**Kick-off: five-axis servo take-out robot for injection moulding machines**

Our customer rents automation to moulding shops. Its robots run three shifts in warm, oily, dusty air, change presses several times a year, and get careless operators. It wants one robot with two arms, one for the part and one for the runner. We plan 300 a year at a middle price.

**Fits**
- Fixed platen: two rows of M16 threads 156 mm apart, at 0, 140, 214 and 354 mm along each row. The pad is 450 x 220 mm. The mould's centre line passes through the pattern's middle.
- Tools: ISO 9409-1-50-4-M6.
- Our existing cabinet: heavy-duty plugs, size 10B for power and 16B for signals. Supply is single-phase 220 V, 3 kW; air is 0.49 MPa.

**Work**
- 5 kg including the tool, its centre of mass up to 150 mm from the tool flange; 0.5 kg of runner.
- The part tool must face down or toward the moving platen.
- Reach 550 mm below the platen's top. Raised arms stay 150 mm above it.
- Upright tool face anywhere from 480 to 900 mm from the pattern's middle, along the press. Runner grip as near as 200 mm to that face.
- Set-down 1,400 mm to one side of the mould's centre.
- At most 3.5 s in the open mould, including a 120 mm pull off the core; 8 s for the whole cycle.
- Return to a taught point within 0.5 mm.
- If power or air fails, neither arm may fall and the tool may not swing.

**Limits**
- In motion: 2,550 mm across the press, 1,900 mm along it, 1,450 mm above the platen. Mass 320 kg.
- It works inside the press's fenced cell.

We are a machine builder with our own metal shop. Only a few low-cost tools can be paid for, and our one long milling machine is the bottleneck.

# The design

**1. What the work asks of the axes**

The tool's centre must go from about 180 mm above the platen (150 mm plus half a 60 mm tool plate) to 550 mm below it, so 730 mm is the least lift. I give each arm 900 mm, the crosswise slides 630 mm and the traverse 1,650 mm.

The worst load on the frame comes with both slides at the outer end. With about 40 kg on the product slide, 25.5 kg on the runner's and 27 kg of beam, the moment about the traverse is (40 × 1.08 + 25.5 × 0.87 + 27 × 0.57) × 9.81 = 0.8 kN m. Masses here are estimates.

**2. Headroom makes the arms telescopic**

A single-stage arm is simpler. But its upper guide block ends 787 mm above the platen, and with 730 mm of lift the raised arm would reach 1,517 mm, over the 1,450 mm limit. Two stages of 450 mm each keep the top near 1,290 mm.

A closed belt on the first stage is clamped to the slide on one run and to the second stage on the other. The second stage therefore moves twice as far, with no second motor on the arm.

The first stage is a 40 x 80 mm 6063 extrusion, the same for both arms. The second is a tube: 50 x 50 x 4 mm for the product, 30 x 40 x 3 mm for the runner. The product arm has size 20 rails, the runner arm size 15.

The arms mirror each other, with their lift belts outward. The wrist pivot and runner grip can then close to 102 mm.

**3. A closed tube carries the overhang**

The traverse beam is steel tube, 177.8 x 125 mm with 9.5 mm walls, milled to 7.5 mm underneath and below the rails. At the far end of travel the crosswise beam stands 600 mm beyond the pedestal, and 0.8 kN m twists the tube by 800 × 0.6 / (1.8 × 10⁶ N m²) = 0.00027 rad, or 0.28 mm at the tool's furthest reach. An open section with the same walls has less than 1/150 of that torsional stiffness and would sag more than 30 mm.

The pedestal is also a closed box, of two 4.76 mm gussets with a belly and back between them. Foot and top plate are faced after welding, because welding pulls them out of flat.

The crosswise beam rides on the carriage, so it is a 6063 extrusion, 80 x 150 mm. Its second moment is about 11.1 × 10⁶ mm⁴. The loaded product slide bends it 392 × 994³ / (3 × 70,000 × 11.1 × 10⁶) = 0.17 mm.

The traverse rails are 130 mm apart, so the moment puts about 6 kN on each. Six long size 20 blocks carry it, four of them at least partly under the crosswise beam's seat. All rails on the two beams lie in milled seats.

**4. Motors that climb along fixed belts**

A rack would need open grease above the mould. A circulating belt with its motor at the beam's end would need one belt for each slide. Instead the traverse and crosswise belts lie still between two anchors, and the motors ride along them. On the lifts the motor stays on the slide, and the belt moves past it with the first stage. Both crosswise slides share one belt and one pair of rails.

| Axis | Motor, gearbox | Travel per pulley turn | Rated force | Top speed |
|---|---|---|---|---|
| Traverse | 750 W, 10:1 | 320 mm | 441 N | 1.6 m/s |
| Each crosswise slide | 400 W, 10:1 | 200 mm | 375 N | 1.0 m/s |
| Product lift | 750 W, 7:1 | 160 mm | 618 N | 1.6 m/s, tool 3.2 |
| Runner lift | 400 W, 7:1 | 160 mm | 328 N | 1.6 m/s, grip 3.2 |

- **Traverse:** 120 kg at 3 m/s² needs 360 N.
- **Crosswise:** 40 kg at 4 m/s² needs 160 N.
- **Product lift:** each stage is about 10 kg, the second with tool and part. Holding takes (10 + 2 × 10) × 9.81 = 294 N. Accelerating the tool at 6 m/s² brings this to 444 N. A full stroke then peaks at 1.16 m/s on the belt, or about 3,000 rpm, up to which the rated force holds.
- **Brakes:** the product lift's 3.2 N m brake holds 3.2 × 7 × 2π / 0.16 = 880 N, three times the load. The runner lift, with stages of about 9 and 3 kg, needs 9 × 12.8 + 2 × 3 × 15.8 = 210 N at the same acceleration; its 1.5 N m brake holds 412 N.

The idlers on the two 750 W drives run on 17 mm pins of 42CrMo4. With 2 kN in the belt and a full half-turn of wrap, a pin, hollow there for its M8 screw, sees 4,000 N × 18 mm / 459 mm³ = 157 MPa. The 400 W drives' 12 mm pins are weaker: at the peak of 1,125 N they see 2,250 × 18 / 136 = 298 MPa, before preload. Both pins' fatigue strength, with the notch at the shoulder, is to be worked out.

**5. A wrist with two positions**

The tool needs only two positions, so a pneumatic cylinder replaces a sixth servo. Its 40 mm bore pushes with 616 N at 0.49 MPa. The crank's lever is 15.5 mm with the tool hanging and 25.7 mm with it upright, which gives 9.6 and 15.8 N m. Pulling, less the 16 mm rod, it holds the hanging tool with 517 × 0.0155 = 8.0 N m.

The upright tool is the hard case. While the arm accelerates upward, 5 × (9.81 + 6) × 0.192 = 15.2 N m. This sets the 6 m/s² limit. Pilot check valves shut the air in, and the double-solenoid valve keeps its position without current.

**6. A runner grip that bites**

A 25 mm cylinder pulls a cross pin through slots in two jaws. Its 202 N gives 101 × 14.6 / 35.5 = 42 N a jaw before friction. A vee centres the sprue and cross teeth stop it sliding. The jaws are blackened C45.

**7. Ends of travel under careless use**

- **Traverse:** a switch sees a 150 mm dog about 140 mm before the buffer. At peak force the carriage stops from full speed in 1.6² / (2 × 11) = 0.116 m.
- **Crosswise:** buffers stand at both ends and between the slides. A further switch warns before the slides meet.
- **Lifts:** steel plates at the first stage's ends meet 30 mm long buffers. The arm that holds the doubling belt is cranked 16 mm upward, to clear the lift belt's anchor while a buffer gives.

**8. Making 300 a year**

- **Extrusions:** three simple dies, for the crosswise beam, first stage and drive yoke, replace much milling. The walls under the rails are thickened in the section.
- **Long milling machine:** the two beams need it for their rail seats and the faces where they are mounted, and the welded pedestal for its 1,362 mm long top plate.
- **Carriage, slide and drive plates:** 6061, milled. Each gearbox seat and its idler pin holes are cut in one set-up, which keeps the belt square.
- **Pedestal, covers, trays:** laser-cut and bent where needed, with the pedestal's posts sawn from tube. The pedestal, housing and hood are welded.
- **Pulleys:** sawn from toothed bar and turned, so no pulley teeth are cut here.
- **End caps:** vacuum-formed ABS, with draft, on low-cost moulds.
- **Bought:** motors, gearboxes, rails, blocks, belts, cylinders, valves, switches and five energy chains.

**9. Assembly and service**

1. Weld, face and paint the pedestal; screw on the traverse beam, rails, cable tray and traverse chain.
2. Fit blocks, carriage and traverse drive; thread and tension the belt.
3. Dowel and screw the crosswise beam to its seat, then the seat to the carriage.
4. Build both slides on the bench. Slide on the runner's first, then the product's, then fit the outer stop and the shared belt.
5. Lower in the arms, clamp their belts, and add wrist and gripper.
6. Fit the other chains, valves and board; lay cables and hoses; close the covers.

The housing lifts off over its earth lead, which is undone from outside. Both crosswise drives are alike, so the rental firm stocks one set of spares for them. The model has no lifting points yet; how the robot is slung when it changes presses must be settled.

**10. Check against the brief**

Four changes asked for below are not in the model that follows: the wrist's latch, the rail clamps, the traverse's shock absorbers and the runner grip's check valve. All of them hold up its release.

| Target | Verdict |
|---|---|
| Platen and cabinet fits | Met in size: M16 holes at 0, 140, 214 and 354 mm in rows 156 mm apart, a 400 x 200 mm foot, sockets 10B and 16B. Their poles are to be checked against the cabinet's |
| ISO tool flange | Met for tools centred by the bore: screw and pin holes, and a centring bore of 31.5 mm H7, 6 mm deep. The 60 mm wide plate lacks the standard's 63 mm rim; the buyer must say whether any tool needs it. The tool plate's own screws are sunk below the bore, for which a 10 mm plate would be 6 mm too thin. At 16 mm, the tool's lever on the wrist is 192 mm |
| 5 kg at 150 mm | The lift drive meets it by calculation at up to 6 m/s²: 444 of 618 N. The wrist has only 4% in hand there, 15.2 of 15.8 N m at full air pressure, so it is to be tested, as are the arm's guides and sway |
| 0.5 kg runner | Grip to be tested on real sprues |
| 550 mm below, 150 mm above | Met: upright tool centre 663 mm and runner grip 696 mm below; lowest raised point about 195 mm above |
| Tool face 480 to 900 mm | Met: 426 to 1,056 mm |
| Runner within 200 mm | Met: 144 mm |
| Set-down at 1,400 mm | Met: 1,574 mm |
| 3.5 s in the mould | About 2.4 s calculated: two lifts of 0.77 s, two pulls of 0.35 s, 0.2 s to grip, without the lifts' creeping past their end switches; to be tested |
| 8 s cycle | About 6.8 s calculated without creeping: 2.4 s in the mould, two traverses of 1.4 s, two set-down strokes of 0.7 s, 0.2 s to release. But the last 65 mm or so to the mould's centre lie over the traverse's end dog, where the carriage only creeps; the creeping speeds that the cycle needs are to be worked out, then tested |
| 0.5 mm return | To be tested, with the arms fully down |
| Size in motion | Met: about 2,300 x 1,700 x 1,290 mm |
| 320 kg | About 280 kg estimated; to be weighed |
| 3 kW | Motor ratings total 2.7 kW; input to be measured |
| Power or air failure | Missed for the tool, upright and hanging. Brakes and check valves provided; to be tested, above all with a loaded upright tool on its way down, since the brake can stop it harder than 6 m/s²: up to (880 − 294) / (10 / 2 + 2 × 10) = 23.4 m/s². That asks 5 × (9.81 + 23.4) × 0.192 = 32 N m of the wrist's 15.8, so the tool would swing. A spring-closed latch, shut before the lift starts, must hold it upright, which also spares the wrist the lift's acceleration. An emergency stop at three times the motor's rated force sets the latch's load: (3 × 618 − 294) / 25 = 62.4 m/s², or 5 × (9.81 + 62.4) × 0.192 = 69 N m. The hanging tool would swing when the crosswise slide stops as hard: 3 × 375 / 40 = 28 m/s² asks 5 × 28 × 0.192 = 27 N m of the wrist's 8.0. So the latch must hold the tool there too, and shut before the slide starts. Its place on the wrist, its spring and its release are to be worked out |
| Middle price | Not costed; needed before release, with the long milling machine's hours for 300 a year |

Weak spots, open wherever a change or a sum is named:
- The lift brakes hold the arms only through belts. If a doubling belt breaks, the second stage falls; if a lift belt breaks, the whole arm does. Each stage needs a spring-closed, air-opened rail clamp that shuts at standstill, before anyone can enter the cell; its size, mass and cost are to be worked out. If power or air fails, the clamp's air must be held in until the lift has stopped.
- An ejector stops sucking when the air fails, and a part held by vacuum would drop. So the ejectors have check valves, and blow-off that opens only under current, or the cups would not let go at set-down. Cups that leak still lose the part in time; the holding time needs a test. The runner grip has no check valve and would let go; it needs one.
- The traverse and crosswise axes have no holding brakes, and the traverse's buffers are meant for creeping speed. A carriage at full speed brings 120 × 1.6² / 2 = 154 J, so shock absorbers for that and the motor's push must replace them. Their stroke, the room for it beyond the end of travel, and stronger stops are to be worked out. So is what the other buffers can take at full speed: 40 × 1² / 2 = 20 J at a crosswise end stop, 40 × 25.5 / 65.5 × 2² / 2 = 31 J between slides that meet head-on, 10 × (1.6² + 3.2²) / 2 = 64 J on the product lift.
- The rails lie open; only the blocks' wipers keep dust out. Their life in oily dust over three shifts, up to 10,800 cycles a day, is to be worked out, with covers and greasing.
- The slides share rails, so each has its full range only while the other keeps clear.

design.py (build123d, millimetres) builds the pieces and their assembly, and ends with product, the parts list, where each made piece names the folder of its shop programs. Part 1 of 5:

FILE: design.py
"""Five-axis servo take-out robot with two telescopic arms. Traverse along x, crosswise toward -y, arms along z."""
import functools
import math
from collections import defaultdict, namedtuple
from contextlib import contextmanager
from types import SimpleNamespace as Sizes

from build123d import *


# ---- stock
SHEET, HEAVY_SHEET, DECK_T, PLATE, END_PLATE_T = 1.52, 2.28, 3.04, 4.76, 7.94
TOP_PLATE_T, TOP_PLATE_STOCK, FOOT_T, FOOT_STOCK = 10, 12.7, 17.5, 19.05  # both are faced after welding
BEND_R, PLATE_BEND_R, BAR_BEND_R, LEAD_IN = 2.5, 6, 12, 0.4
PITCH = {3: 0.5, 4: 0.7, 5: 0.8, 6: 1, 8: 1.25, 10: 1.5}
CLEARANCE = {3: 3.4, 4: 4.5, 5: 5.5, 6: 6.6, 8: 9, 10: 11}
HEAD = {3: 5.5, 4: 7, 5: 8.5, 6: 10, 8: 13, 10: 16}
SOCKET = {3: 2.5, 4: 3, 5: 4, 6: 5, 8: 6, 10: 8}
WASHER, CLINCH_HOLE, CLINCH_BODY = {5: 9, 8: 15}, {4: 5.4, 5: 6.4}, {4: 7.9, 5: 8.7}


def grid(us, vs):
    return [(u, v) for u in us for v in vs]


def both(half, middle=0):
    return middle - half, middle + half


def oblong(us, vs, r=0):
    return [(us[0], vs[0], r), (us[1], vs[0], r), (us[1], vs[1], r), (us[0], vs[1], r)]


def side_by_side(ds, gap):
    """The middles of cables that lie in a row."""
    return [(sum(ds[:k]) - sum(ds[k + 1:]) + gap * (2 * k + 1 - len(ds))) / 2 for k in range(len(ds))]


# ---- pedestal and traverse beam
BEAM_X, BEAM_W, BEAM_H, BEAM_TOP = (-1912, 288), 177.8, 125, 455
BEAM_WALL, BEAM_R, BEAM_STOCK_H = 9.53, 19, 127  # ASTM A500 tube 7 x 5 x 3/8 inch, straightened to 1 mm; its underside is faced
TRACK_DEPTH, TRACK_PLAY, TRACK_END = 2, 0.5, 7  # milled rail seats: the first rail lies against its shoulder, the second is set from it
BEAM_UNDER = BEAM_TOP - BEAM_H
GUSSET_TOP, GUSSET_W, COLUMN_BACK = BEAM_UNDER - TOP_PLATE_T, 90, 192
WEB_Y = both(GUSSET_W / 2 - PLATE)
BELLY = [(-1135, GUSSET_TOP), (-1050, 238, PLATE_BEND_R + PLATE), (-226, 148, 235), (-156, FOOT_T)]
WINDOW_X, WINDOW_SILL = (-798, -674), 269
POST_X, POST_W, POST_D, POST_WALL, POST_R = (-82, 157), 70, 25, 3, 4
FOOT_X, FOOT_W = (-163, 237), 200
FOOT_HOLES = grid((-140, 0, 74, 214), both(78))  # for M16 screws into the platen
TOP_PLATE_X = (-1144, 218)
BEAM_SCREWS = grid([-1126 + 218 * k for k in range(6)] + [204], both(66))
CAP_WALL, CAP_R, CAP_DRAFT, CAP_LAP, CAP_SCREW_IN, CAP_SCREW_Z = 2.5, 3, 1, 34, 26, both(40)
TRAY_X, TRAY_Y, TRAY_H, TRAY_TAPER = (-1910, -720), (105, 215), 45, 130
TRAY_MID = sum(TRAY_Y) / 2
HANGER_X, HANGER_W, HANGER_SCREW_Z, TRAY_SCREW_Y = (-1825, -1333, -841), 20, (-101, -79), both(25, TRAY_MID)
BOX_X, BOX_L, BOX_D, BOX_H, BOX_Z = -590, 220, 135, 150, -130  # connector box behind the gusset
BOX_SCREWS, BOX_LID_SCREWS, GASKET_W, GASKET_T = grid(both(80), (30, 60)), grid(both(97), both(55)), 10, 4
SOCKET_Z, SOCKET_L, SOCKET_IN, SOCKET_CUT_W = (-45, 15), (66, 86), 14, 35  # heavy-duty sizes 10B for power and 16B for signals
SOCKET_SCREWS = [grid(both(length / 2 + 8.5), both(16)) for length in SOCKET_L]
AIR_UNIT_AT, AIR_UNIT_SCREWS, AIR_INLET, LEAD_INLET, INLET_HOLE = (-230, -114), grid(both(34), [22]), (32, 63), (52, 63), 12
EARTH_AT, BEAM_EARTH, TRAY_EARTH, LUG_T, LUG_L, EARTH_D = grid((50, 10), [45]), (-760, -85), (-760, TRAY_MID), 1, 20, 3.5
TRUNK, TRUNK_GAP, EARTH_LAYER = (7.5, 6, 6.5, 6, 6.5, 6, 6.5, 6, 7.5, 6, 10, 8), 0.6, 7  # the traverse chain's cables, side by side
TRUNK_LANES = side_by_side(TRUNK, TRUNK_GAP)
ENTRY, ENTRY_WINDOW, ENTRY_SCREWS = (100, 56, 10), oblong(both(47), both(12), 7), grid(both(36), both(22))

# ---- profile rail guides, with their blocks' screws along and across
GUIDE_20 = Sizes(size=20, rail_h=17.5, sink=8.5, hole=6, screw=5, height=30, width=44, length=77.5, holes=grid(both(18), both(16)), grams=300, per_mm=2.21)
LONG_20 = Sizes(**{**vars(GUIDE_20), "length": 92.2, "holes": grid(both(25), both(16)), "grams": 390})
GUIDE_15 = Sizes(size=15, rail_h=12.5, sink=5.3, hole=4.5, screw=4, height=24, width=34, length=57, holes=grid(both(13), both(13)), grams=150, per_mm=1.25)
RAIL_PITCH, BLOCK_PLAY, BLOCK_SKIRT, BLOCK_THREAD = 60, 0.04, 4.6, 6

# ---- servo drives; z runs along the shaft from the pulley side of the motor plate
SERVO_400 = Sizes(size=60, pilot=50, circle=70, screw=4, shaft=14, shaft_l=30, torque=1.27, box_l=75, box_pilot=40, box_circle=52, box_screw=5,
                  box_thread=8, out=14, out_l=35, key=5, key_out=2, hub=32, washer=22, lead=6.5)
SERVO_750 = Sizes(size=80, pilot=70, circle=90, screw=5, shaft=19, shaft_l=35, torque=2.39, box_l=82, box_pilot=60, box_circle=70, box_screw=6,
                  box_thread=10, out=20, out_l=40, key=6, key_out=2.5, hub=38, washer=28, lead=7.5)
MOUNT_T, PILOT_L, SHAFT_COLLAR, FLANGE_T, GEAR_ROOM, GEAR_EFFICIENCY = 10, 3, 5, 8, 40, 0.94
HUB_SCREW, HUB_SEAT, HUB_SLIT, ROTOR_IN = (13.5, 12), 4, 1.5, 20
ENCODER_D, ENCODER_L, PLUG_L, PLUG_H, SHIELD_L, SEAM = 56, 26, 24, 12, 6, 0.6
HTD_5 = Sizes(pitch=5, back=1.5, cord=0.57, groove=3.2, depth=2.15, flank=6, tip=0.5, first=2, clamp=40, screws=grid((4.5, 19.5, 34.5), both(19.5)))
HTD_8 = Sizes(pitch=8, back=2, cord=0.69, groove=5.3, depth=3.6, flank=7, tip=1, first=3, clamp=48, screws=grid((7, 23, 39), both(19.5)))
BELT_W, BELT_MID, PULLEY_W, CLAMP_W, CLAMP_SQUEEZE, TOOTH_PLATE_T = 30, 25, 32, 48, 0.1, 7
TOOTH_PLATE_L, TOOTH_PLATE_SCREWS = 30, grid((4.5, 24.5), both(19.5))
ANCHOR_H, ANCHOR_TAIL, ANCHOR_SCREWS, ANCHOR_TRAVEL = 15, 30, grid([-16], both(7.5)), 7
JACK_X, JACK_SCREWS = (-51, -35), grid([-43], both(11))
IDLER_D, BIG_IDLER_D, IDLER_L, IDLER_RIM = 34, 56, 36, 2
BELT_PRESS = 0.2  # the belt's tension presses its back onto the idlers
PIN_PILOT, PIN_ROOT, PIN_FLANGE_T, PIN_THREAD, END_PLAY, PIN_TIP = 13.9, 2.5, 5, 10.5, 0.3, 2
# ball bearings, with their pins' collar and flange and their DIN 6799 clips
SMALL = Sizes(name="6901", bore=12, ring=15.8, d=24, width=6, shoulder=20, collar=15, flange=26, groove=9, clip_d=18.5, clip_t=1.1)
LARGE = Sizes(name="6003", bore=17, ring=22.8, d=35, width=10, shoulder=30, collar=21, flange=40, groove=12, clip_d=23, clip_t=1.3)
for bearing in SMALL, LARGE:
    bearing.seat, bearing.pin, bearing.groove_w = bearing.d - 0.01, bearing.bore - 0.01, bearing.clip_t + 0.05  # fits M7 and g6
IDLER_Z, RIM_T = BELT_MID - IDLER_L / 2, (IDLER_L - PULLEY_W) / 2
CLIP_Z = IDLER_Z + IDLER_L + END_PLAY
BUFFER_D, BUFFER_L, LIFT_BUFFER_L, BIG_BUFFER_D, BIG_BUFFER_L = 20, 12, 30, 30, 20
SWITCH_D, SWITCH_L, SWITCH_NOSE, DOG, DOG_SCREWS = 8, 40, 18.5, (40, 32, 8), grid([0], both(11))

# ---- carriage
Y_RAIL_X, Y_RAIL_Y, Y_BLOCK_X = (-1852, 248), both(65), (-368, -275, -182)  # two pairs of blocks stand under the crosswise beam's seat
Y_RANGE = (-245, 1405)
CARRIAGE_X, CARRIAGE_Y, CARRIAGE_T = (-415, -135), (-88, 213), 20
CARRIAGE_TOP = BEAM_TOP - TRACK_DEPTH + GUIDE_20.height + CARRIAGE_T
Y_BELT_X, Y_BELT_Y, Y_BELT_LIFT, Y_DRIVE_X, Y_DRIVE_Z = (-1815, 191), -18, 10, -209, 70
Y_BRACKET_W, Y_BRACKET_Z, Y_BRACKET_SCREWS = 112, (-29, Y_DRIVE_Z + 42), grid(both(48), (30, 54))
Y_STOP_X = (CARRIAGE_X[0] - SHEET - Y_RANGE[1] - BIG_BUFFER_L, CARRIAGE_X[1] + SHEET - Y_RANGE[0] + BIG_BUFFER_L)
Y_STOP_Y, Y_STOP_W, Y_STOP_FOOT, Y_STOP_TOE, Y_BUFFER_Z = 24, 34, 14, 20, 38
Y_STOP_SCREWS, Y_STOP_DOWELS, DOWEL_D, DOWEL_L = grid([12], both(8.5)), grid([-20], both(8.5)), 10, 24
Y_SWITCH_X = (CARRIAGE_X[0] + 13, CARRIAGE_X[1] - 13)
Y_DOG_L, Y_DOG_SCREWS = 150, grid(both(55), [11])
Y_DOG_X = [x + way * (Y_STOP_TOE + 4 + Y_DOG_L / 2) for x, way in zip(Y_STOP_X, (1, -1))]
Y_CHAIN = Sizes(width=100, height=35, pitch=46, band=5, floor=9)
Y_CHAIN_R, Y_CHAIN_FIXED, Y_CHAIN_BEND, Y_CHAIN_END = 75, -940, -1135, -385
CHAIN_PLAY, CHAIN_END_L, CHAIN_FLOOR, CHEEK_T = 0.5, 30, 5, 2.2
Y_CHAIN_TOP = CARRIAGE_TOP - CARRIAGE_T - Y_CHAIN.floor - CHAIN_PLAY - Y_CHAIN.height / 2
TRAY_UNDER = Y_CHAIN_TOP - 2 * Y_CHAIN_R - Y_CHAIN.height / 2 - HEAVY_SHEET
ENTRY_AT, RISER_X = (TRAY_MID - BEAM_W / 2, Y_CHAIN_TOP - 2 * Y_CHAIN_R - BEAM_TOP - BOX_Z), Y_CHAIN_END + 40
EARTH_BAR_AT, EARTH_BAR, EARTH_BAR_SCREWS, HOUSING_EARTH = (-285, 160), (9, 66, 8), grid([0], both(27)), (-265, 100)
EARTH_NOTCH_W, EARTH_NOTCH_TOP, EARTH_LEAD_Z = 11, 32, 22  # the housing comes down over its earth lead, which is then screwed on from outside
HOUSING_Z, HOUSING_R, HOUSING_RETURN, HOUSING_SCREWS = (-17, 355), 4.5, 40, grid((-72, 38), [-9])
HOUSING_DOOR_X, HOUSING_DOOR_TOP = (-404, -296), 202
VENT_AT, VENT_PITCH, VENT_COUNT, VENT_D = (-14, 255), 7, (12, 19), 5
APRON_X, APRON_Z, APRON_SCREWS = (-366, -170), (-41, -1), grid((-325, -225), [-10])

# ---- crosswise beam; its x is measured from the beam's middle, its z from the top
CROSS_X, CROSS_Y, CROSS_W, CROSS_H, CROSS_TOP = -340, (-1245, 110), 80, 150, 690
CROSS_ROOM, ROOT_FACING = ((-34, 29), (-134, -7)), 1
CROSS_FACE, CROSS_BACK = CROSS_X + CROSS_W / 2, CROSS_X - CROSS_W / 2
CROSS_TRACK = CROSS_FACE - TRACK_DEPTH
SEAT_W, SEAT_Y, SEAT_H = 128, (-84, 108), CROSS_TOP - CROSS_H + ROOT_FACING - CARRIAGE_TOP
SEAT_SCREWS, SEAT_DOWELS, CROSS_SCREWS = grid(both(52), (-65, -4, 65, 98)), [(-52, -28), (52, 30)], grid(both(18), (-60, 16, 92))
ROOT_DOWELS = grid([0], (-72, 96))
X_RAIL_Y, X_RAIL_Z, X_BLOCK_PITCH = (-1210, -150), (578, 668), 80
X_GUIDE_Z, X_STROKE = sum(X_RAIL_Z) / 2, 630
X_BELT_X, X_BELT_Y, X_BELT_LIFT, X_DRIVE_Z = -359, (-1184, -185), 6, 762
X_ANCHOR_SCREWS = [(u - ANCHOR_TRAVEL / 2, v) for u, v in ANCHOR_SCREWS]  # the outer anchor has no jack: the ends of its slots bear on the screws
X_STOP, X_STOP_SCREWS, X_BUFFER_Z, X_DOG_LEAD = (30, 36, 43), grid([-15], both(11)), 32, 16
YOKE_W, YOKE_WALL, YOKE_Z = 106, 10, (-62, 36)
YOKE_R = 14  # the runner's yoke clears the product slide plate with it
YOKE_L = CROSS_TRACK + GUIDE_20.height - (X_BELT_X - BELT_MID)
YOKE_SCREWS, MOUNT_SCREWS = grid(both(28), (-50, 28)), grid(both((YOKE_W - YOKE_WALL) / 2), (-50, -13, 24))
CROSS_CAP_Y, CROSS_CAP_SCREWS = -1217, grid([14], both(33))
SHELF_X, SHELF_Y, SHELF_Z, SHELF_LIP, SHELF_FLANGE, SHELF_TAPER = -170, (-1200, -137), 517, 30, 60, -974
SHELF_SCREWS, HOOD_SCREWS = grid([16], range(-1150, -189, 120)), grid((-465, -333, -201), [14])
HOOD_FRONT, HOOD_H, HOOD_R, HOOD_MOUTH = -522, 113, 36, 53
SHELF_EARTH = (-125, -290)  # a stud in the shelf, and one above it in the hood
DECK_X, DECK_Y, DECK_SCREWS = (-36, 190), (-78, 110), grid((-20, 22), (96,)) + [(22, -62)]
BOARD_AT, BOARD, BOARD_T, BOARD_HOLES, STANDOFF_L = (108, -28), (160, 80), 1.6, grid((-64, 0, 64), both(35)), 10
SENSOR_PLUGS, TRUNK_PLUG, VALVE_PLUG = grid([9.2 * (k - 7.5) for k in range(16)], [-24]), (-20, 25), (32, 26)
VALVES_AT, VALVE_PITCH, VALVE_TOP, VALVE_SCREWS, WRIST_VALVE = (120, 62), 18, 48, grid(both(62), both(15)), 4
EJECTOR_FOOT, EJECTOR_TOP, EJECTOR_AT, EJECTOR_SCREWS = 7, 50, grid(both(14), [30]), grid([0], both(38))
DECK_CLAMP = Sizes(at=(17, -12), screws=both(82), height=19, jaws=(5.9, 12.1))
DOOR_CLAMP = Sizes(at=(-75, -98), screws=both(44), height=29, jaws=(5.9, 21.9))

# ---- arms: x from the first stage's rail face, v outward from its belt face, z up from its foot
ARM_Z, STAGE_L, STAGE_D, STAGE_W, STAGE_STROKE, SECOND_L, TUBE_R = 452, 820, 40, 80, 450, 872, 1
STAGE_ROOMS, STAGE_RIB = [((8, 32), (-74, -46)), ((8, 32), (-34, -6))], (14, (-25, -11))
RIB_SCREW = (STAGE_RIB[0] / 2, sum(STAGE_RIB[1]) / 2)  # holds the end plate right behind the buffer
STAGE_WALL, STAGE_END_WALL, STAGE_END_SCREWS, ANCHOR_GAP = 8, 6, grid((12, 28), [-STAGE_W / 2]), 3
Z_BELT_Z = (ANCHOR_GAP + ANCHOR_TAIL, STAGE_L - ANCHOR_GAP - ANCHOR_TAIL)
SLIDE_T, SLIDE_Z, SLIDE_STEP = 15, (38, 356), 245
FIRST_BLOCK_Z, SECOND_BLOCK_Z = (79, 296), (505, 765)
Z_STOP, Z_STOP_V, Z_STOP_SCREWS = (60, 24, 22), -16, grid((-51, -35), [0])
Z_STOP_Z = (LIFT_BUFFER_L, STAGE_L - STAGE_STROKE - LIFT_BUFFER_L)
DRIVE_FACE, DRIVE_PLATE_V, Z_DRIVE_Z = STAGE_D / 2 - BELT_MID, (20, 62), 300
RETURN_TEETH, RETURN_V, RETURN_Z, RETURN_STEP_D, RETURN_FLANGE_D, FLANGE_PRESS = 24, -14, (27.5, 792.5), 30, 39.5, 0.05
RETURN_TRAVEL, SLOT_NUT, SLOT_NUT_TAIL, RETURN_JACK = 6, (34, 14, 16), 12, (22, RETURN_V)
REACTION_Z, REACTION_V, REACTION_H, REACTION_SCREW_Z = 94, (28, 48), 38, (-12, 3)
REACTION_RISE, REACTION_CRANK_X = 16, (0, 28)
REACTION_CLAMP_Z = REACTION_Z + REACTION_RISE
SECOND_V, CARRIER_Z, CARRIER_L, CARRIER_T, CARRIER_SCREWS = -44, 600, 70, 10, grid([21], both(27))
DOUBLING_X = STAGE_D + BELT_MID
X_SWITCH_AT, Z_SWITCH_AT, GAP_SWITCH_AT = (10, X_GUIDE_Z - ARM_Z), grid([9], (48, 338)), (-100, X_GUIDE_Z - ARM_Z)
FLAG_V, FLAG_W, FLAG_STEP, FLAG_SCREWS = (-160, -62, -26), 20, SWITCH_NOSE + 1.5, grid((-48, -34), [X_GUIDE_Z - ARM_Z])
COVER_Z, COVER_SIDE, COVER_SCREW_Z, COVER_POSTS, HOSE_PASS = (205, 362), 85, (230, 290, 345), grid([112], (228, 345)), (80, 368)
ARM_CHAIN, ARM_CHAIN_R, ARM_CHAIN_Z = Sizes(width=50, height=25, pitch=26, band=4, floor=6), 65, (262, 716, 815)
KEEPER_W, KEEPER_X, KEEPER_SCREWS = 24, 28, grid((33, 42), [-2.5])
CHAIN_BOX, CHAIN_BOX_WALL, CHAIN_BOX_Z, CHAIN_BOX_SCREW_Z, HOSE_IN_Z, HOSE_OUT_Z, HOSE_HOLE = (60, 36, 100), 2, 646, (8, 56), 32, 70, 24
GUARD_V, GUARD_LIP, GUARD_SCREWS = (-58, 17), 30, grid([-52], (50, 400, 720))
GUARD_NOTCH = (KEEPER_W + 4, 10)  # takes the chain keeper while the buffer gives
LINK_TRAY_V, LINK_TRAY_H, LINK_TRAY_SCREWS = (29, 145), 38, [(-17, 36), (-17, 55), (-37.5, 52)]
ANGLE_Y, ANGLE_SCREWS = (-42, 92), grid(both(35), [-46])

PRODUCT = Sizes(name="Product", n=1, side=-1, y=-640, guide=GUIDE_20, rail_v=-55, slide_v=(-80, 80), yoke_v=10, servo=SERVO_750, drive_v=105,
                plate_v=150, plate_foot=126, plate_top=356, idler=BIG_IDLER_D, idler_z=(176, 264), tube=(50, 50), wall=4, tube_z=-52, box_v=-77,
                chain=Sizes(width=56, height=28, pitch=30, band=4, floor=6), chain_x=-464, chain_fixed=-620, chain_end=-750)
RUNNER = Sizes(name="Runner", n=2, side=1, y=-243, guide=GUIDE_15, rail_v=-69, slide_v=(-113, 59), yoke_v=-75, servo=SERVO_400, drive_v=95,
               plate_v=135, plate_foot=174, plate_top=394, idler=IDLER_D, idler_z=(214, 265), tube=(30, 40), wall=3, tube_z=-76, box_v=-64,
               chain=Sizes(width=40, height=25, pitch=26, band=3, floor=6), chain_x=-409, chain_fixed=-560, chain_end=-228)
for arm in PRODUCT, RUNNER:
    arm.x = CROSS_TRACK + GUIDE_20.height + SLIDE_T + arm.guide.height
    arm.tube_x = (STAGE_D + arm.guide.height, STAGE_D + arm.guide.height + arm.tube[0])
    arm.tube_v = SECOND_V - arm.tube[1] / 2
    arm.block_v = both(X_BLOCK_PITCH / 2, sum(arm.slide_v) / 2)
    arm.plate_screws = grid((34, 50), (arm.plate_foot + 10, 318))
    arm.hose_x = arm.tube_x[1] + CHAIN_BOX[0] / 2
    arm.inner_v = arm.box_v - CHAIN_BOX[1] / 2 + CHAIN_BOX_WALL + ARM_CHAIN.floor + CHAIN_PLAY + ARM_CHAIN.height / 2
    arm.flange_v = arm.inner_v + 2 * ARM_CHAIN_R + ARM_CHAIN.height / 2 + CHAIN_PLAY + ARM_CHAIN.floor
    arm.chain_low = SHELF_Z + HEAVY_SHEET + arm.chain.floor + CHAIN_PLAY + arm.chain.height / 2
SLIDE_GAP = RUNNER.y + RUNNER.slide_v[0] - (PRODUCT.y - PRODUCT.slide_v[0]) - BUFFER_L
X_STOP_Y = (PRODUCT.y - PRODUCT.slide_v[1] - (X_STROKE - SLIDE_GAP) - BUFFER_L, RUNNER.y + RUNNER.slide_v[1] + BUFFER_L)
X_DOG_Y = (PRODUCT.y - X_SWITCH_AT[0] - (X_STROKE - SLIDE_GAP) + X_DOG_LEAD, RUNNER.y + X_SWITCH_AT[0] - X_DOG_LEAD)
X_BELT_TOP = CROSS_TOP + X_BELT_LIFT + HTD_5.back

# centre lines of the chains, from the end that is screwed down
PRODUCT.chain_top, RUNNER.chain_top = ARM_Z + SLIDE_Z[1] + HEAVY_SHEET + PRODUCT.chain.height / 2, X_BELT_TOP - RUNNER.chain.height / 2
PRODUCT.path = [(PRODUCT.chain_end, PRODUCT.chain_top), (-850, PRODUCT.chain_top, 300), (-1234, 688, 85), (-1234, PRODUCT.chain_low, 84), (PRODUCT.chain_fixed, PRODUCT.chain_low)]
RUNNER.path = [(RUNNER.chain_end, RUNNER.chain_top), (-560, RUNNER.chain_top, 600), (-801, 640, 50), (-801, RUNNER.chain_low, 50), (RUNNER.chain_fixed, RUNNER.chain_low)]
Y_CHAIN_PATH = [(Y_CHAIN_FIXED, -2 * Y_CHAIN_R), (Y_CHAIN_BEND - Y_CHAIN_R, -2 * Y_CHAIN_R, Y_CHAIN_R - 1), (Y_CHAIN_BEND - Y_CHAIN_R, 0, Y_CHAIN_R - 1), (Y_CHAIN_END, 0)]
ARM_CHAIN_PATH = [(2 * ARM_CHAIN_R, ARM_CHAIN_Z[0]), (2 * ARM_CHAIN_R, ARM_CHAIN_Z[2], ARM_CHAIN_R - 1), (0, ARM_CHAIN_Z[2], ARM_CHAIN_R - 1), (0, ARM_CHAIN_Z[1])]

# belt drives: "drop" from the shaft to the belt's back, "idlers" along the belt
Y_DRIVE = Sizes(name="Traverse", servo=SERVO_750, length=112, rpm=3000, ratio=10, belt=HTD_8, teeth=40, idler=BIG_IDLER_D, idlers=both(35),
                drop=CARRIAGE_TOP + Y_DRIVE_Z - BEAM_TOP - Y_BELT_LIFT - HTD_8.back)
X_DRIVE = Sizes(name="Cross", servo=SERVO_400, length=100, rpm=3000, ratio=10, belt=HTD_5, teeth=40, idler=IDLER_D, idlers=both(21.5), drop=X_DRIVE_Z - X_BELT_TOP)
for arm, length in (PRODUCT, 150), (RUNNER, 136):
    arm.drive = Sizes(name=arm.name + " lift", servo=arm.servo, length=length, rpm=4200, ratio=7, belt=HTD_5, teeth=32, idler=arm.idler,
                      idlers=sorted(arm.side * (Z_DRIVE_Z - z) for z in arm.idler_z), drop=arm.drive_v - ANCHOR_H - HTD_5.back)

# ---- wrist and gripper, from the middle of the second stage's lower end
SPIGOT_L, SPIGOT_PLAY, SPIGOT_SCREW_Z = 25, 0.4, 9
PRODUCT.spigot_y, RUNNER.spigot_y = (-3, 13), both(9)
ADAPTER_T, FORK_Y, FORK_W, FORK_GAP, FORK_R, FORK_HEEL, FORK_SCREWS = 22, (-25, -4.5), 60, 36, 16, 30, grid(both(7), [-13])
PIVOT, FLIP_FOOT, FLIP_W, CRANK_R, CRANK_ANGLE, CRANK_PIN = (-5, -163), 26, FORK_GAP - 0.8, 31, 55, 8
EYE_T, EYE_R, EYE_H, CYLINDER_PIVOT, TAIL_R, TAIL_H = 14, 8, 23, (23.5, -13), 10, 14  # the rod's eye and the cylinder's tail lug
CYLINDER_BORE, CYLINDER_ROD, CYLINDER_W, CYLINDER_L, CYLINDER_STROKE, STROKE_SPARE, CHECK_VALVE = 40, 16, 52, 82, 45, 1.1, 14
PISTON_TOP, PISTON_T, PORT_IN, PORT_L, REED_L, REED_H, REED_SPOTS, GRIP_REED = -10, 10, 9, 9, 20, 5, [(-17, -68), (-5, -30)], (14, -24)
CRANK = (CRANK_R * math.cos(math.radians(CRANK_ANGLE)), CRANK_R * math.sin(math.radians(CRANK_ANGLE)))
ROD_LINE = Vector(PIVOT) + Vector(CRANK) - Vector(CYLINDER_PIVOT)
CYLINDER_LEAN, EYE_Z = math.degrees(math.atan2(ROD_LINE.X, -ROD_LINE.Y)), TAIL_H - ROD_LINE.length
TOOL_PLATE, TOOL_BORE, TOOL_PLATE_SCREWS, TOOL_CIRCLE = (80, 60, 16), (31.5, 6), grid(both(8), both(6)), 50
WRIST_STOPS, STOP_PAD_D, STOP_H = grid(both(24), [24]), 12, FLIP_FOOT - FORK_R
MANIFOLD_AT, MANIFOLD_SCREWS, MANIFOLD_PORTS = (-12, -74), grid([-7], both(36)), range(-35, 36, 14)
SENSOR_BOX_AT, SENSOR_BOX, SENSOR_BOX_SCREWS = (-17, -74), (14, 50, 12), grid([0], both(20))
GRIPPER, NECK_PLATE_T, NECK_L, GRIP_CYLINDER_L, GRIP_BODY_L, GRIP_ROOF, GRIP_SCREWS = (44, 32), 8, 48, 44, 54, 8, grid(both(17), [0])
GRIP_AT = (PRODUCT.x + sum(PRODUCT.tube_x) / 2 - RUNNER.x - sum(RUNNER.tube_x) / 2, 25)  # in one plane with the wrist, along the press's axis
GRIP_BORE, GRIP_ROD, GRIP_STROKE = 25, 10, 7
JAW_X, JAW_Z, JAW_L, JAW_T, JAW_LEVER_T, JAW_PIN, CROSS_PIN, CROSS_PIN_UP, BLADE_H = 14, -137, 40, 20, 5, 5, 4, 3, 31
VEE_AT, VEE_DEPTH, TOOTH_DEPTH, TOOTH_ANGLE, TOOTH_GAPS = 35.5, 3, 3.5, 60, [4.5 * (k - 1.5) for k in range(4)]

STEEL, THIN_STEEL, C45, ALU, PROFILE = "mild steel S235", "steel DC01", "steel C45", "aluminium 6061-T6", "aluminium 6063-T6"
WHITE, BLUE, BLACK, BARE, ZINC, BLACKENED = "#e9ebee paint", "#2a5cb4 plastic", "black paint", "aluminium", "zinc steel", "blackened steel"


# ======================================================================== features
WAY = {"+X": Vector(1, 0, 0), "-X": Vector(-1, 0, 0), "+Y": Vector(0, 1, 0), "-Y": Vector(0, -1, 0), "+Z": Vector(0, 0, 1), "-Z": Vector(0, 0, -1)}
CUT, STANDING, HANGING = Mode.SUBTRACT, (Align.CENTER, Align.CENTER, Align.MIN), (Align.CENTER, Align.CENTER, Align.MAX)
Bore = namedtuple("Bore", "kind at out d depth through sink wide screw pitch clinch", defaults=(True, 0, 0, None, None, None))
PIECES, MAKERS, CHARTS, chart = {}, {}, {}, []


def listed(**entry):
    """Enters a piece in the parts list under its function's name, and keeps its hole chart."""
    def enter(maker):
        folder = maker.__name__.removeprefix("make_")
        name = folder.replace("_", " ").capitalize()

        @functools.cache
        @functools.wraps(maker)
        def make():
            chart.clear()
            part = maker()
            CHARTS[name] = list(chart)
            return part
        make.title, MAKERS[name], PIECES[name] = name, make, entry if "bought" in entry else {"folder": folder, **entry}
        return make
    return enter


def made(material, finish):
    return listed(material=material, finish=finish)


def bought(what, finish, material, grams):
    return listed(bought=what, finish=finish, material=material, grams=round(grams))


def spot(side, level, point):
    """The point at a level along an axis; the other two coordinates stand in the order x, y, z."""
    xyz = list(point)
    xyz.insert("XYZ".index(side[-1]), level)
    return Vector(*xyz)


def opposite(side):
    return {"+": "-", "-": "+"}[side[0]] + side[1]


def facing(origin, z="+Z", x=None):
    return Location(Plane(origin, x_dir=WAY[x or ("+Y" if z[1] == "X" else "+X")], z_dir=WAY[z]))


def across(axis, ends):
    """The sketch plane from which an extrusion along an axis runs between two levels."""
    return {"X": Plane.YZ.offset(min(ends)), "Y": Plane.XZ.offset(-max(ends)), "Z": Plane.XY.offset(min(ends))}[axis]


def shifted(points, du=0, dv=0):
    return [(u + du, v + dv, *r) for u, v, *r in points]


def swapped(points):
    return [(v, u, *r) for u, v, *r in points]


def bolt_circle(d):
    return grid(both(d / 8 ** 0.5), both(d / 8 ** 0.5))


def outline(plane, corners):
    """A sketch through corners (u, v) or (u, v, radius)."""
    if sum(a[0] * b[1] - b[0] * a[1] for a, b in zip(corners, corners[1:] + corners[:1])) < 0:
        corners = corners[::-1]
    with BuildSketch(plane) as sketch:
        Polygon(*[c[:2] for c in corners], align=None)
        for u, v, *r in corners:
            if r and r[0]:
                fillet(sketch.vertices().sort_by_distance((u, v, 0))[0], r[0])
    return sketch.sketch


def prism(axis, ends, corners, mode=Mode.ADD):
    plane = across(axis, ends)
    extrude(outline(plane, corners), abs(ends[1] - ends[0]), dir=plane.z_dir, mode=mode)


def block(xs, ys, zs, mode=Mode.ADD):
    with Locations(Vector(sum(xs), sum(ys), sum(zs)) / 2):
        Box(*(abs(b - a) for a, b in (xs, ys, zs)), mode=mode)


def rounds(axis, ends, d, points=((0, 0),), mode=Mode.ADD):
    with Locations(*[facing(spot(axis, min(ends), p), "+" + axis) for p in points]):
        Cylinder(d / 2, abs(ends[1] - ends[0]), align=STANDING, mode=mode)


def turned(steps):
    """A revolve about z through (diameter, z)."""
    revolve(outline(Plane.XZ, [(d / 2, z) for d, z in steps]), Axis.Z)


def folded(line, t, r=BEND_R):
    """The section of a sheet that lies to the left of a line, with bends of inside radius r unless a corner gives the line's own."""
    ways = [(Vector(b[:2]) - Vector(a[:2])).normalized() for a, b in zip(line, line[1:])]
    near, far = [], []
    for (u, v, *own), a, b in zip(line, ways[:1] + ways, ways + ways[-1:]):
        turn = round(a.cross(b).Z, 6)
        radius = own[0] if own else 0 if not turn else r + t * (turn > 0)
        out = Vector(-a.Y - b.Y, a.X + b.X) * (t / (1 + a.dot(b)))
        near.append((u, v, radius))
        far.append((u + out.X, v + out.Y, radius and radius - math.copysign(t, turn)))
    return near + far[::-1]


def sunk(side, level, points, d, depth):
    with Locations(*[facing(spot(side, level, p), side) for p in points]):
        Cylinder(d / 2, depth, align=HANGING, mode=CUT)


def note(kind, side, level, points, *sizes, **more):
    chart.extend(Bore(kind, spot(side, level, p), WAY[side], *sizes, **more) for p in points)


def drilled(side, level, points, d, depth):
    """Plain holes through a wall, from the face that looks toward side."""
    sunk(side, level, points, d, depth)
    note("drill", side, level, points, d, depth)


def led_in(side, level, points, d):
    with Locations(*[facing(spot(side, level, p), side) for p in points]):
        Cone(d / 2, d / 2 + LEAD_IN, LEAD_IN, align=HANGING, mode=CUT)
    note("mouth", side, level, points, d, LEAD_IN, False)


def reamed(side, level, points, d, depth, through=True):
    """Seats with a lead-in."""
    sunk(side, level, points, d, depth)
    led_in(side, level, points, d)
    note("ream", side, level, points, d, depth, through)


def tapped(side, level, points, d, depth, through=True, pitch=None):
    """Threads; blind ones are drilled three pitches deeper."""
    pitch = pitch or PITCH[d]
    sunk(side, level, points, d, depth)
    if not through:
        sunk(side, level, points, round(d - pitch + 0.01, 1), depth + 3 * pitch)
    note("tap", side, level, points, d, depth, through, pitch=pitch)


def screwed(side, level, points, d, length, wall, sink=0, head="Screw", hole=None):
    """Clearance holes, counterbored by sink, for the screws that hold this piece."""
    hole = hole or CLEARANCE[d]
    sunk(side, level, points, hole, wall)
    if sink:
        sunk(side, level, points, HEAD[d] + 1, sink)
    note("drill", side, level, points, hole, wall, sink=sink, wide=HEAD[d] + 1, screw=(head, d, length))


def clinched(side, level, points, d, wall, what="nut"):
    """Holes in a sheet for self-clinching nuts or studs, which are pressed in from that side."""
    hole = CLINCH_HOLE[d] if what == "nut" else d
    sunk(side, level, points, hole, wall)
    note("drill", side, level, points, hole, wall, clinch=f"Clinch {what} m{d}")


def stud(side, level, d, length, pitch=None):
    """An outside thread on the piece's axis."""
    with Locations(facing(spot(side, level, (0, 0)), side)):
        Cylinder(d / 2, length, align=STANDING)
    note("stud", side, level, [(0, 0)], d, -length, pitch=pitch or PITCH[d])


def handed(part, arm):
    """Arm pieces are drawn with v along +y; the product arm's are mirrored."""
    if arm.side < 0:
        mirror(part, Plane.XZ, mode=Mode.REPLACE)
        chart[:] = [b._replace(at=Vector(b.at.X, -b.at.Y, b.at.Z), out=Vector(b.out.X, -b.out.Y, b.out.Z)) for b in chart]


def rail_holes(ends):
    count = int((ends[1] - ends[0] - 20) // RAIL_PITCH)
    return [sum(ends) / 2 + RAIL_PITCH * (k - count / 2) for k in range(count + 1)]


def pulley_d(belt, teeth):
    return round(belt.pitch * teeth / math.pi - 2 * belt.cord - 0.02, 1)


def idler_spots(drive):
    return [(u, drive.idler / 2 - drive.drop - BELT_PRESS) for u in drive.idlers]


def pin_seats(side, level, points, wall=MOUNT_T):
    """Recesses that locate the idlers' pins, which are screwed on from behind."""
    d, depth = PIN_PILOT + 0.1, PIN_ROOT + 0.5
    sunk(side, level, points, d, depth)
    note("recess", side, level, points, d, depth, False, sink=depth, wide=d)
    screwed(opposite(side), level - wall * sum(WAY[side]), points, 8, 16, wall, wall - MOUNT_T, hole=8.4)


def gearbox_seat(side, level, centre, servo):
    """The pilot bore and screw holes that carry a gearbox."""
    reamed(side, level, [centre], servo.box_pilot + 0.03, MOUNT_T)
    drilled(side, level, shifted(bolt_circle(servo.box_circle), *centre), CLEARANCE[servo.box_screw], MOUNT_T)


# ======================================================================== pedestal and traverse beam
@made(STEEL, WHITE)
def make_foot():
    with BuildPart() as p:
        prism("Z", (0, FOOT_T), oblong(FOOT_X, both(FOOT_W / 2), 8))
        drilled("+Z", FOOT_T, FOOT_HOLES, 17.5, FOOT_T)
    return p.part


@made(STEEL, WHITE)
def make_gusset():
    window = [(WINDOW_X[1], GUSSET_TOP), (WINDOW_X[1], WINDOW_SILL, PLATE_BEND_R), (WINDOW_X[0], WINDOW_SILL, PLATE_BEND_R), (WINDOW_X[0], GUSSET_TOP)]
    with BuildPart() as p:
        prism("Y", (0, PLATE), BELLY + [(COLUMN_BACK, FOOT_T), (COLUMN_BACK, GUSSET_TOP)] + window)
    return p.part


@made(STEEL, WHITE)
def make_belly():
    start = Vector(BELLY[0]) + (Vector(BELLY[1][:2]) - Vector(BELLY[0])).normalized() * (PLATE + 0.5)
    with BuildPart() as p:
        prism("Y", WEB_Y, folded([(start.X, start.Y)] + BELLY[1:], PLATE))
    return p.part


@made(STEEL, WHITE)
def make_column_back():
    with BuildPart() as p:
        block((-PLATE, 0), WEB_Y, (0, GUSSET_TOP - FOOT_T))
    return p.part


@made(STEEL, WHITE)
def make_window_liner():
    width, height = WINDOW_X[1] - WINDOW_X[0], GUSSET_TOP - WINDOW_SILL
    with BuildPart() as p:
        prism("Y", WEB_Y, folded([(width, height), (width, 0), (0, 0), (0, height)], PLATE, PLATE_BEND_R))
    return p.part


def tube(axis, ends, us, vs, wall, r):
    prism(axis, ends, oblong(us, vs, r))
    prism(axis, ends, oblong((us[0] + wall, us[1] - wall), (vs[0] + wall, vs[1] - wall), max(r - wall, 0)), CUT)


@made(STEEL, WHITE)
def make_post():
    with BuildPart() as p:
        tube("Z", (0, GUSSET_TOP - FOOT_T), both(POST_W / 2), both(POST_D / 2), POST_WALL, POST_R)
    return p.part


@made(STEEL, WHITE)
def make_top_plate():
    with BuildPart() as p:
        prism("Z", (0, TOP_PLATE_T), oblong(TOP_PLATE_X, both(BEAM_W / 2), 3))
        screwed("-Z", 0, BEAM_SCREWS, 8, 20, TOP_PLATE_T, head="Washer screw", hole=10)
    return p.part


def at_ends(points, ends, middle):
    """A pattern at both ends of a run, each facing the other."""
    return [(end + way * u, middle + v) for end, way in zip(ends, (1, -1)) for u, v in points]


Y_TRACKS = (-BEAM_W / 2, Y_RAIL_Y[0] + GUIDE_20.size / 2), (Y_RAIL_Y[1] - GUIDE_20.size / 2 - TRACK_PLAY, BEAM_W / 2)


@made(STEEL, WHITE)
def make_traverse_beam():
    with BuildPart() as p:
        tube("X", BEAM_X, both(BEAM_W / 2), (-BEAM_STOCK_H, 0), BEAM_WALL, BEAM_R)
        block(BEAM_X, both(BEAM_W / 2), (-BEAM_STOCK_H, -BEAM_H), CUT)
        for track in Y_TRACKS:
            block(BEAM_X, track, (-TRACK_DEPTH, 0), CUT)
        tapped("+Z", -TRACK_DEPTH, grid(rail_holes(Y_RAIL_X), Y_RAIL_Y), 5, BEAM_WALL - TRACK_DEPTH)
        tapped("+Z", 0, at_ends(ANCHOR_SCREWS + JACK_SCREWS, Y_BELT_X, Y_BELT_Y), 5, BEAM_WALL)
        tapped("+Z", 0, at_ends(Y_STOP_SCREWS, Y_STOP_X, Y_STOP_Y), 8, BEAM_WALL)
        reamed("+Z", 0, at_ends(Y_STOP_DOWELS, Y_STOP_X, Y_STOP_Y), DOWEL_D - 0.02, BEAM_WALL)
        tapped("+Z", 0, at_ends(Y_DOG_SCREWS, Y_DOG_X, Y_STOP_Y), 4, BEAM_WALL)
        tapped("-Z", -BEAM_H, BEAM_SCREWS, 8, BEAM_WALL + BEAM_H - BEAM_STOCK_H)
        for side, y in zip(("-Y", "+Y"), both(BEAM_W / 2)):
            tapped(side, y, at_ends(grid([CAP_LAP - CAP_SCREW_IN], CAP_SCREW_Z), BEAM_X, -BEAM_H / 2), 4, BEAM_WALL)
        tapped("+Y", BEAM_W / 2, grid(HANGER_X, HANGER_SCREW_Z) + shifted(BOX_SCREWS + EARTH_AT, BOX_X, BOX_Z) + shifted(AIR_UNIT_SCREWS, *AIR_UNIT_AT) + [BEAM_EARTH], 6, BEAM_WALL)
    return p.part


def cap_form(side, plan, grow, skirt):
    """A faceted cap from its mouth at x = 0, with rounded edges; side and plan lie one edge radius inside its inner face."""
    with BuildPart() as p:
        prism("Y", both(200), side)
        prism("Z", both(200), plan, Mode.INTERSECT)
        offset(amount=CAP_R + grow, kind=Kind.ARC)
        split(bisect_by=Plane.YZ.offset(-skirt), keep=Keep.TOP)
    return p.part


def drafted(half, lap, *depths):
    """Points of a cap's side, which just clears the beam's end."""
    return [(x, half + 0.15 - CAP_R + (lap - x) * math.tan(math.radians(CAP_DRAFT))) for x in depths]


def flipped(points):
    return [(u, -v, *r) for u, v, *r in points[::-1]]


def traverse_cap_form(grow=0, skirt=0):
    plan = drafted(BEAM_W / 2, CAP_LAP, -10, CAP_LAP) + [(79, 62)]
    side = drafted(BEAM_H / 2, CAP_LAP, -10, 46) + [(79, 42), (79, -21)] + flipped(drafted(BEAM_H / 2, CAP_LAP, -10, 38))
    return cap_form(side, plan + flipped(plan), grow, skirt)


def cross_cap_form(grow=0, skirt=0):
    lap = CROSS_CAP_Y - CROSS_Y[0]
    plan = drafted(CROSS_W / 2, lap, -10, 110)
    side = drafted(CROSS_H / 2 + 9, lap, -10, 66) + [(94, -52)] + flipped(drafted(CROSS_H / 2, lap, -10, 86))
    return cap_form(side, plan + flipped(plan), grow, skirt)


def cap(form, half, screws):
    outside, inside = form(CAP_WALL), form()
    with BuildPart() as p:
        add(outside)
        add(inside, mode=CUT)
        for side, y in zip(("-Y", "+Y"), both(half + CAP_R + CAP_WALL + 0.2)):
            screwed(side, y, screws, 4, 10, CAP_WALL + 0.4, head="Button screw", hole=5)
    return p.part


@made("ABS", BLUE)
def make_traverse_cap():
    return cap(traverse_cap_form, drafted(BEAM_W / 2, CAP_LAP, CAP_SCREW_IN)[0][1], grid([CAP_SCREW_IN], CAP_SCREW_Z))


@made("ABS", BLUE)
def make_cross_cap():
    return cap(cross_cap_form, drafted(CROSS_W / 2, CROSS_CAP_Y - CROSS_Y[0], CROSS_CAP_SCREWS[0][0])[0][1], CROSS_CAP_SCREWS)


@made(STEEL, BLACK)
def make_tray_hanger():
    low = TRAY_UNDER - END_PLATE_T - BEAM_TOP
    with BuildPart() as p:
        prism("X", both(HANGER_W / 2), folded([(BEAM_W / 2, HANGER_SCREW_Z[1] + 12), (BEAM_W / 2, low), (TRAY_Y[1], low)], END_PLATE_T, BAR_BEND_R))
        screwed("+Y", BEAM_W / 2 + END_PLATE_T, grid([0], HANGER_SCREW_Z), 6, 16, END_PLATE_T)
        drilled("-Z", low, grid([0], TRAY_SCREW_Y), CLEARANCE[6], END_PLATE_T)
    return p.part


def chain_screws(chain, middle=0):
    return both(chain.width / 4 - 2, middle)


def foot_screws(start):
    """Along a chain, under its first link."""
    return both(CHAIN_END_L / 4, start - CHAIN_END_L / 2)


@made(THIN_STEEL, WHITE)
def make_traverse_tray():
    with BuildPart() as p:
        prism("X", TRAY_X, folded([(TRAY_Y[0], TRAY_H), (TRAY_Y[0], 0), (TRAY_Y[1], 0), (TRAY_Y[1], TRAY_H)], HEAVY_SHEET))
        prism("Y", TRAY_Y, [(TRAY_X[0], 6), (TRAY_X[0] + TRAY_TAPER, TRAY_H), (TRAY_X[0], TRAY_H)], CUT)
        clinched("+Z", HEAVY_SHEET, grid(HANGER_X, TRAY_SCREW_Y), 5, HEAVY_SHEET, "stud")  # flush under the chain
        clinched("+Z", HEAVY_SHEET, [TRAY_EARTH], 5, HEAVY_SHEET, "stud")
        clinched("-Z", 0, grid(foot_screws(Y_CHAIN_FIXED), [TRAY_MID]), 4, HEAVY_SHEET)
    return p.part


@made(THIN_STEEL, WHITE)
def make_connector_box():
    """The cabinet's cables plug into its right wall; the harness leaves by the left."""
    half, lip = BOX_L / 2, BOX_L / 2 - 20
    with BuildPart() as p:
        prism("Z", both(BOX_H / 2), folded([(-lip, BOX_D), (-half, BOX_D), (-half, 0), (half, 0), (half, BOX_D), (lip, BOX_D)], HEAVY_SHEET))
        prism("X", (-half, -lip), shifted(ENTRY_WINDOW, *ENTRY_AT), CUT)
        clinched("+X", HEAVY_SHEET - half, shifted(ENTRY_SCREWS, *ENTRY_AT), 4, HEAVY_SHEET)
        for z, length, screws in zip(SOCKET_Z, SOCKET_L, SOCKET_SCREWS):
            prism("X", (lip, half), oblong(both(length / 2 + 1, BOX_D / 2), both(SOCKET_CUT_W / 2 + 0.1, z), 2), CUT)
            clinched("-X", half - HEAVY_SHEET, shifted(screws, BOX_D / 2, z), 4, HEAVY_SHEET)
        drilled("+X", half, [AIR_INLET, LEAD_INLET], INLET_HOLE, HEAVY_SHEET)
        drilled("+Y", HEAVY_SHEET, EARTH_AT, CLEARANCE[6], HEAVY_SHEET)  # left bare round them
        screwed("+Y", HEAVY_SHEET, BOX_SCREWS, 6, 12, HEAVY_SHEET)
        clinched("-Y", BOX_D - HEAVY_SHEET, BOX_LID_SCREWS, 4, HEAVY_SHEET)
    return p.part


@made(THIN_STEEL, WHITE)
def make_connector_box_lid():
    half, out = BOX_H / 2 + SHEET + BEND_R, BOX_D + SHEET
    with BuildPart() as p:
        prism("X", both(BOX_L / 2), folded([(1, -half), (out, -half), (out, half), (1, half)], SHEET))
        screwed("+Y", out, BOX_LID_SCREWS, 4, 6, SHEET, head="Button screw")
    return p.part


@made(ALU, BARE)
def make_traverse_stop():
    """Two dowels take the carriage's blow, and the screws its tilt."""
    with BuildPart() as p:
        prism("Y", both(Y_STOP_W / 2), [(-34, 0), (Y_STOP_TOE, 0), (Y_STOP_TOE, Y_STOP_FOOT), (0, Y_STOP_FOOT, 5), (0, 55), (-14, 55), (-34, 27)])
        screwed("+Z", Y_STOP_FOOT, Y_STOP_SCREWS, 8, 25, Y_STOP_FOOT)
        reamed("-Z", 0, Y_STOP_DOWELS, DOWEL_D + 0.03, DOWEL_L - 4, False)
        tapped("+X", 0, [(0, Y_BUFFER_Z)], 8, 13, False)
    return p.part


def dog(length, screws):
    with BuildPart() as p:
        Box(length, *DOG[1:], align=STANDING)
        screwed("+Z", DOG[2], screws, 4, 16, DOG[2])
    return p.part


@made(STEEL, ZINC)
def make_switch_dog():
    return dog(DOG[0], DOG_SCREWS)


@made(STEEL, ZINC)
def make_traverse_switch_dog():
    return dog(Y_DOG_L, Y_DOG_SCREWS)


# ======================================================================== belt anchors, pulleys, idlers
def land(belt):
    """The height of the lands beside a clamped belt. The clamp is screwed down hard on them, and squeezes the belt's back a little."""
    return belt.back - CLAMP_SQUEEZE


def belt_bed(belt, floor, start, length):
    """The channel between the lands, with grooves in which the belt's teeth lie."""
    prism("Z", (floor, floor + belt.back), oblong((start, length + 10), both(BELT_W / 2 + 0.3), 3.3), CUT)
    with BuildSketch(Plane.XY.offset(floor - belt.depth)) as grooves:
        with Locations(*grid(range(belt.first, length, belt.pitch), [0])):
            SlotCenterToCenter(BELT_W + 0.2, belt.groove + 0.2, rotation=90)
    extrude(grooves.sketch, belt.depth + belt.back, mode=CUT)


def anchor(belt, lift, screws=ANCHOR_SCREWS):
    """The belt ends at x = 0. A jack screw draws the tail along its slots."""
    top = lift + land(belt)
    with BuildPart() as p:
        block((-5, belt.clamp), both(CLAMP_W / 2), (0, top))
        block((-ANCHOR_TAIL, -5), both(CLAMP_W / 2), (0, ANCHOR_H))
        belt_bed(belt, lift, -5 if lift < ANCHOR_H else -ANCHOR_TAIL, belt.clamp)
        with BuildSketch():
            with Locations(*ANCHOR_SCREWS):
                SlotCenterToCenter(ANCHOR_TRAVEL, CLEARANCE[5])
        extrude(amount=ANCHOR_H, mode=CUT)
        note("slot", "+Z", ANCHOR_H, screws, CLEARANCE[5], ANCHOR_H, screw=("Washer screw", 5, 22))
        tapped("+Z", top, belt.screws, 4, top)
        tapped("-X", -ANCHOR_TAIL, [(0, ANCHOR_H / 2)], 6, 18, False)
    return p.part


@made(ALU, BARE)
def make_traverse_anchor():
    return anchor(HTD_8, Y_BELT_LIFT)


@made(STEEL, ZINC)
def make_cross_anchor():
    return anchor(HTD_5, X_BELT_LIFT, X_ANCHOR_SCREWS)


@made(ALU, BARE)
def make_lift_anchor():
    return anchor(HTD_5, ANCHOR_H)


def clamp_plate(belt):
    with BuildPart() as p:
        prism("Z", (0, PLATE), oblong((-2, belt.clamp), both(CLAMP_W / 2), 2))
        drilled("+Z", PLATE, belt.screws, CLEARANCE[4], PLATE)
    return p.part


@made(STEEL, ZINC)
def make_clamp_plate():
    return clamp_plate(HTD_5)


@made(STEEL, ZINC)
def make_traverse_clamp_plate():
    return clamp_plate(HTD_8)


@made(ALU, BARE)
def make_jack_block():
    with BuildPart() as p:
        block(JACK_X, both(20), (0, ANCHOR_H))
        screwed("+Z", ANCHOR_H, JACK_SCREWS, 5, 22, ANCHOR_H, head="Washer screw")
        screwed("-X", JACK_X[0], [(0, ANCHOR_H / 2)], 6, 35, JACK_X[1] - JACK_X[0])
    return p.part

@made(ALU, BARE)
def make_tooth_plate():
    with BuildPart() as p:
        block((-2, TOOTH_PLATE_L + 1), both(CLAMP_W / 2), (-TOOTH_PLATE_T, land(HTD_5)))
        belt_bed(HTD_5, 0, -10, TOOTH_PLATE_L)
        tapped("+Z", land(HTD_5), TOOTH_PLATE_SCREWS, 4, TOOTH_PLATE_T + land(HTD_5))
    return p.part


def toothed_section(belt, teeth):
    """The section of HTD pulley bar (ISO 13050, type H): round roots, flanks that open outward, and rounded tips."""
    rim, root, flank = pulley_d(belt, teeth) / 2, belt.groove / 2, Vector(1, 0).rotate(Axis.Z, belt.flank)
    foot = Vector(rim - belt.depth + root, 0) + flank.rotate(Axis.Z, 90) * root
    mouth = foot + flank * belt.depth
    with BuildSketch() as groove:
        with BuildLine():
            Polyline(foot, mouth, (mouth.X, -mouth.Y), (foot.X, -foot.Y))
            ThreePointArc((foot.X, -foot.Y), (rim - belt.depth, 0), foot)
        make_face()
    with BuildSketch() as section:
        Circle(rim)
        with PolarLocations(0, teeth):
            add(groove.sketch, mode=CUT)
        fillet([v for v in section.vertices() if Vector(v).length > rim - 0.01], belt.tip)
    return section.sketch


def pulley_floor(servo):
    """The floor of the pulley's recess, on which the end washer bears."""
    return servo.out_l - MOUNT_T + 0.5


def drive_pulley(drive):
    s, d, c, teeth = drive.servo, pulley_d(drive.belt, drive.teeth) + 1, LEAD_IN, toothed_section(drive.belt, drive.teeth)
    low, (start, end), bore = SHAFT_COLLAR - MOUNT_T, both(PULLEY_W / 2, BELT_MID), s.out + 0.02
    with BuildPart() as p:
        turned([(bore, low + c), (bore + 2 * c, low), (s.hub - 2 * c, low), (s.hub, low + c), (s.hub, start), (d, start), (d, end),
                (s.washer + 2, end), (s.washer + 2, pulley_floor(s)), (bore, pulley_floor(s))])
        block((0, s.out / 2 + s.key_out + 0.3), both(s.key / 2), (low, end), CUT)  # DIN 6885 keyway
        extrude(teeth, 2 * end, both=True, mode=Mode.INTERSECT)
    return p.part


@made(ALU, BARE)
def make_traverse_pulley():
    return drive_pulley(Y_DRIVE)


@made(ALU, BARE)
def make_cross_pulley():
    return drive_pulley(X_DRIVE)


@made(ALU, BARE)
def make_product_lift_pulley():
    return drive_pulley(PRODUCT.drive)


@made(ALU, BARE)
def make_runner_lift_pulley():
    return drive_pulley(RUNNER.drive)


def end_washer(servo):
    with BuildPart() as p:
        Cylinder(servo.washer / 2, DECK_T, align=STANDING)
        screwed("+Z", DECK_T, [(0, 0)], servo.box_screw, 12, DECK_T)
    return p.part


@made(STEEL, ZINC)
def make_small_end_disc():
    return end_washer(SERVO_400)


@made(STEEL, ZINC)
def make_large_end_disc():
    return end_washer(SERVO_750)


def bearing_bore(b):
    """A seat at each end of a roller, from the top down."""
    half = [(b.shoulder, b.width), (b.seat, b.width), (b.seat, LEAD_IN), (b.seat + 2 * LEAD_IN, 0)]
    return [(d, IDLER_L - z) for d, z in half[::-1]] + half


def idler(d, b):
    rim, (start, end) = d + 2 * IDLER_RIM, both(PULLEY_W / 2, IDLER_L / 2)
    with BuildPart() as p:
        turned([(rim, 0), (rim, start), (d, start), (d, end), (rim, end), (rim, IDLER_L)] + bearing_bore(b))
    return p.part


@made(C45, BLACKENED)
def make_idler():
    return idler(IDLER_D, SMALL)


@made(C45, BLACKENED)
def make_traverse_idler():
    """For both 750 W drives: the traverse and the product lift."""
    return idler(BIG_IDLER_D, LARGE)


@made(ALU, BARE)
def make_return_pulley():
    d, step, (start, end) = pulley_d(HTD_5, RETURN_TEETH) + 1, RETURN_STEP_D + FLANGE_PRESS, both(PULLEY_W / 2, IDLER_L / 2)
    teeth = toothed_section(HTD_5, RETURN_TEETH)
    with BuildPart() as p:
        turned([(step - 2 * LEAD_IN, 0), (step, LEAD_IN), (step, start), (d, start), (d, end), (step, end), (step, IDLER_L - LEAD_IN), (step - 2 * LEAD_IN, IDLER_L)] + bearing_bore(SMALL))
        extrude(teeth, 2 * end, both=True, mode=Mode.INTERSECT)
    return p.part


@made(ALU, BARE)
def make_pulley_flange():
    with BuildPart() as p:
        turned([(RETURN_STEP_D, 0), (RETURN_FLANGE_D, 0), (RETURN_FLANGE_D, RIM_T), (RETURN_STEP_D, RIM_T)])
    return p.part


def pin_tip(b, groove=CLIP_Z):
    return groove + b.groove_w + PIN_TIP


def clip_end(b, z):
    """A pin's end from the clip's groove on."""
    tip = pin_tip(b, z)
    return [(b.pin, z), (b.groove, z), (b.groove, z + b.groove_w), (b.pin, z + b.groove_w), (b.pin, tip - 0.5), (b.pin - 1, tip), (0, tip)]


def flanged_pin(b, root):
    """The flange bears the belt's overhung pull."""
    turned(root + [(b.flange, 0), (b.flange, PIN_FLANGE_T), (b.collar, PIN_FLANGE_T), (b.collar, IDLER_Z), (b.pin, IDLER_Z)] + clip_end(b, CLIP_Z))


def idler_pin(b):
    with BuildPart() as p:
        flanged_pin(b, [(0, -PIN_ROOT), (PIN_PILOT - 2 * LEAD_IN, -PIN_ROOT), (PIN_PILOT, LEAD_IN - PIN_ROOT), (PIN_PILOT, 0)])
        tapped("-Z", -PIN_ROOT, [(0, 0)], 8, PIN_THREAD, False)
    return p.part


@made("alloy steel 42CrMo4", BLACKENED)
def make_idler_pin():
    return idler_pin(SMALL)


@made("alloy steel 42CrMo4", BLACKENED)
def make_traverse_idler_pin():
    return idler_pin(LARGE)
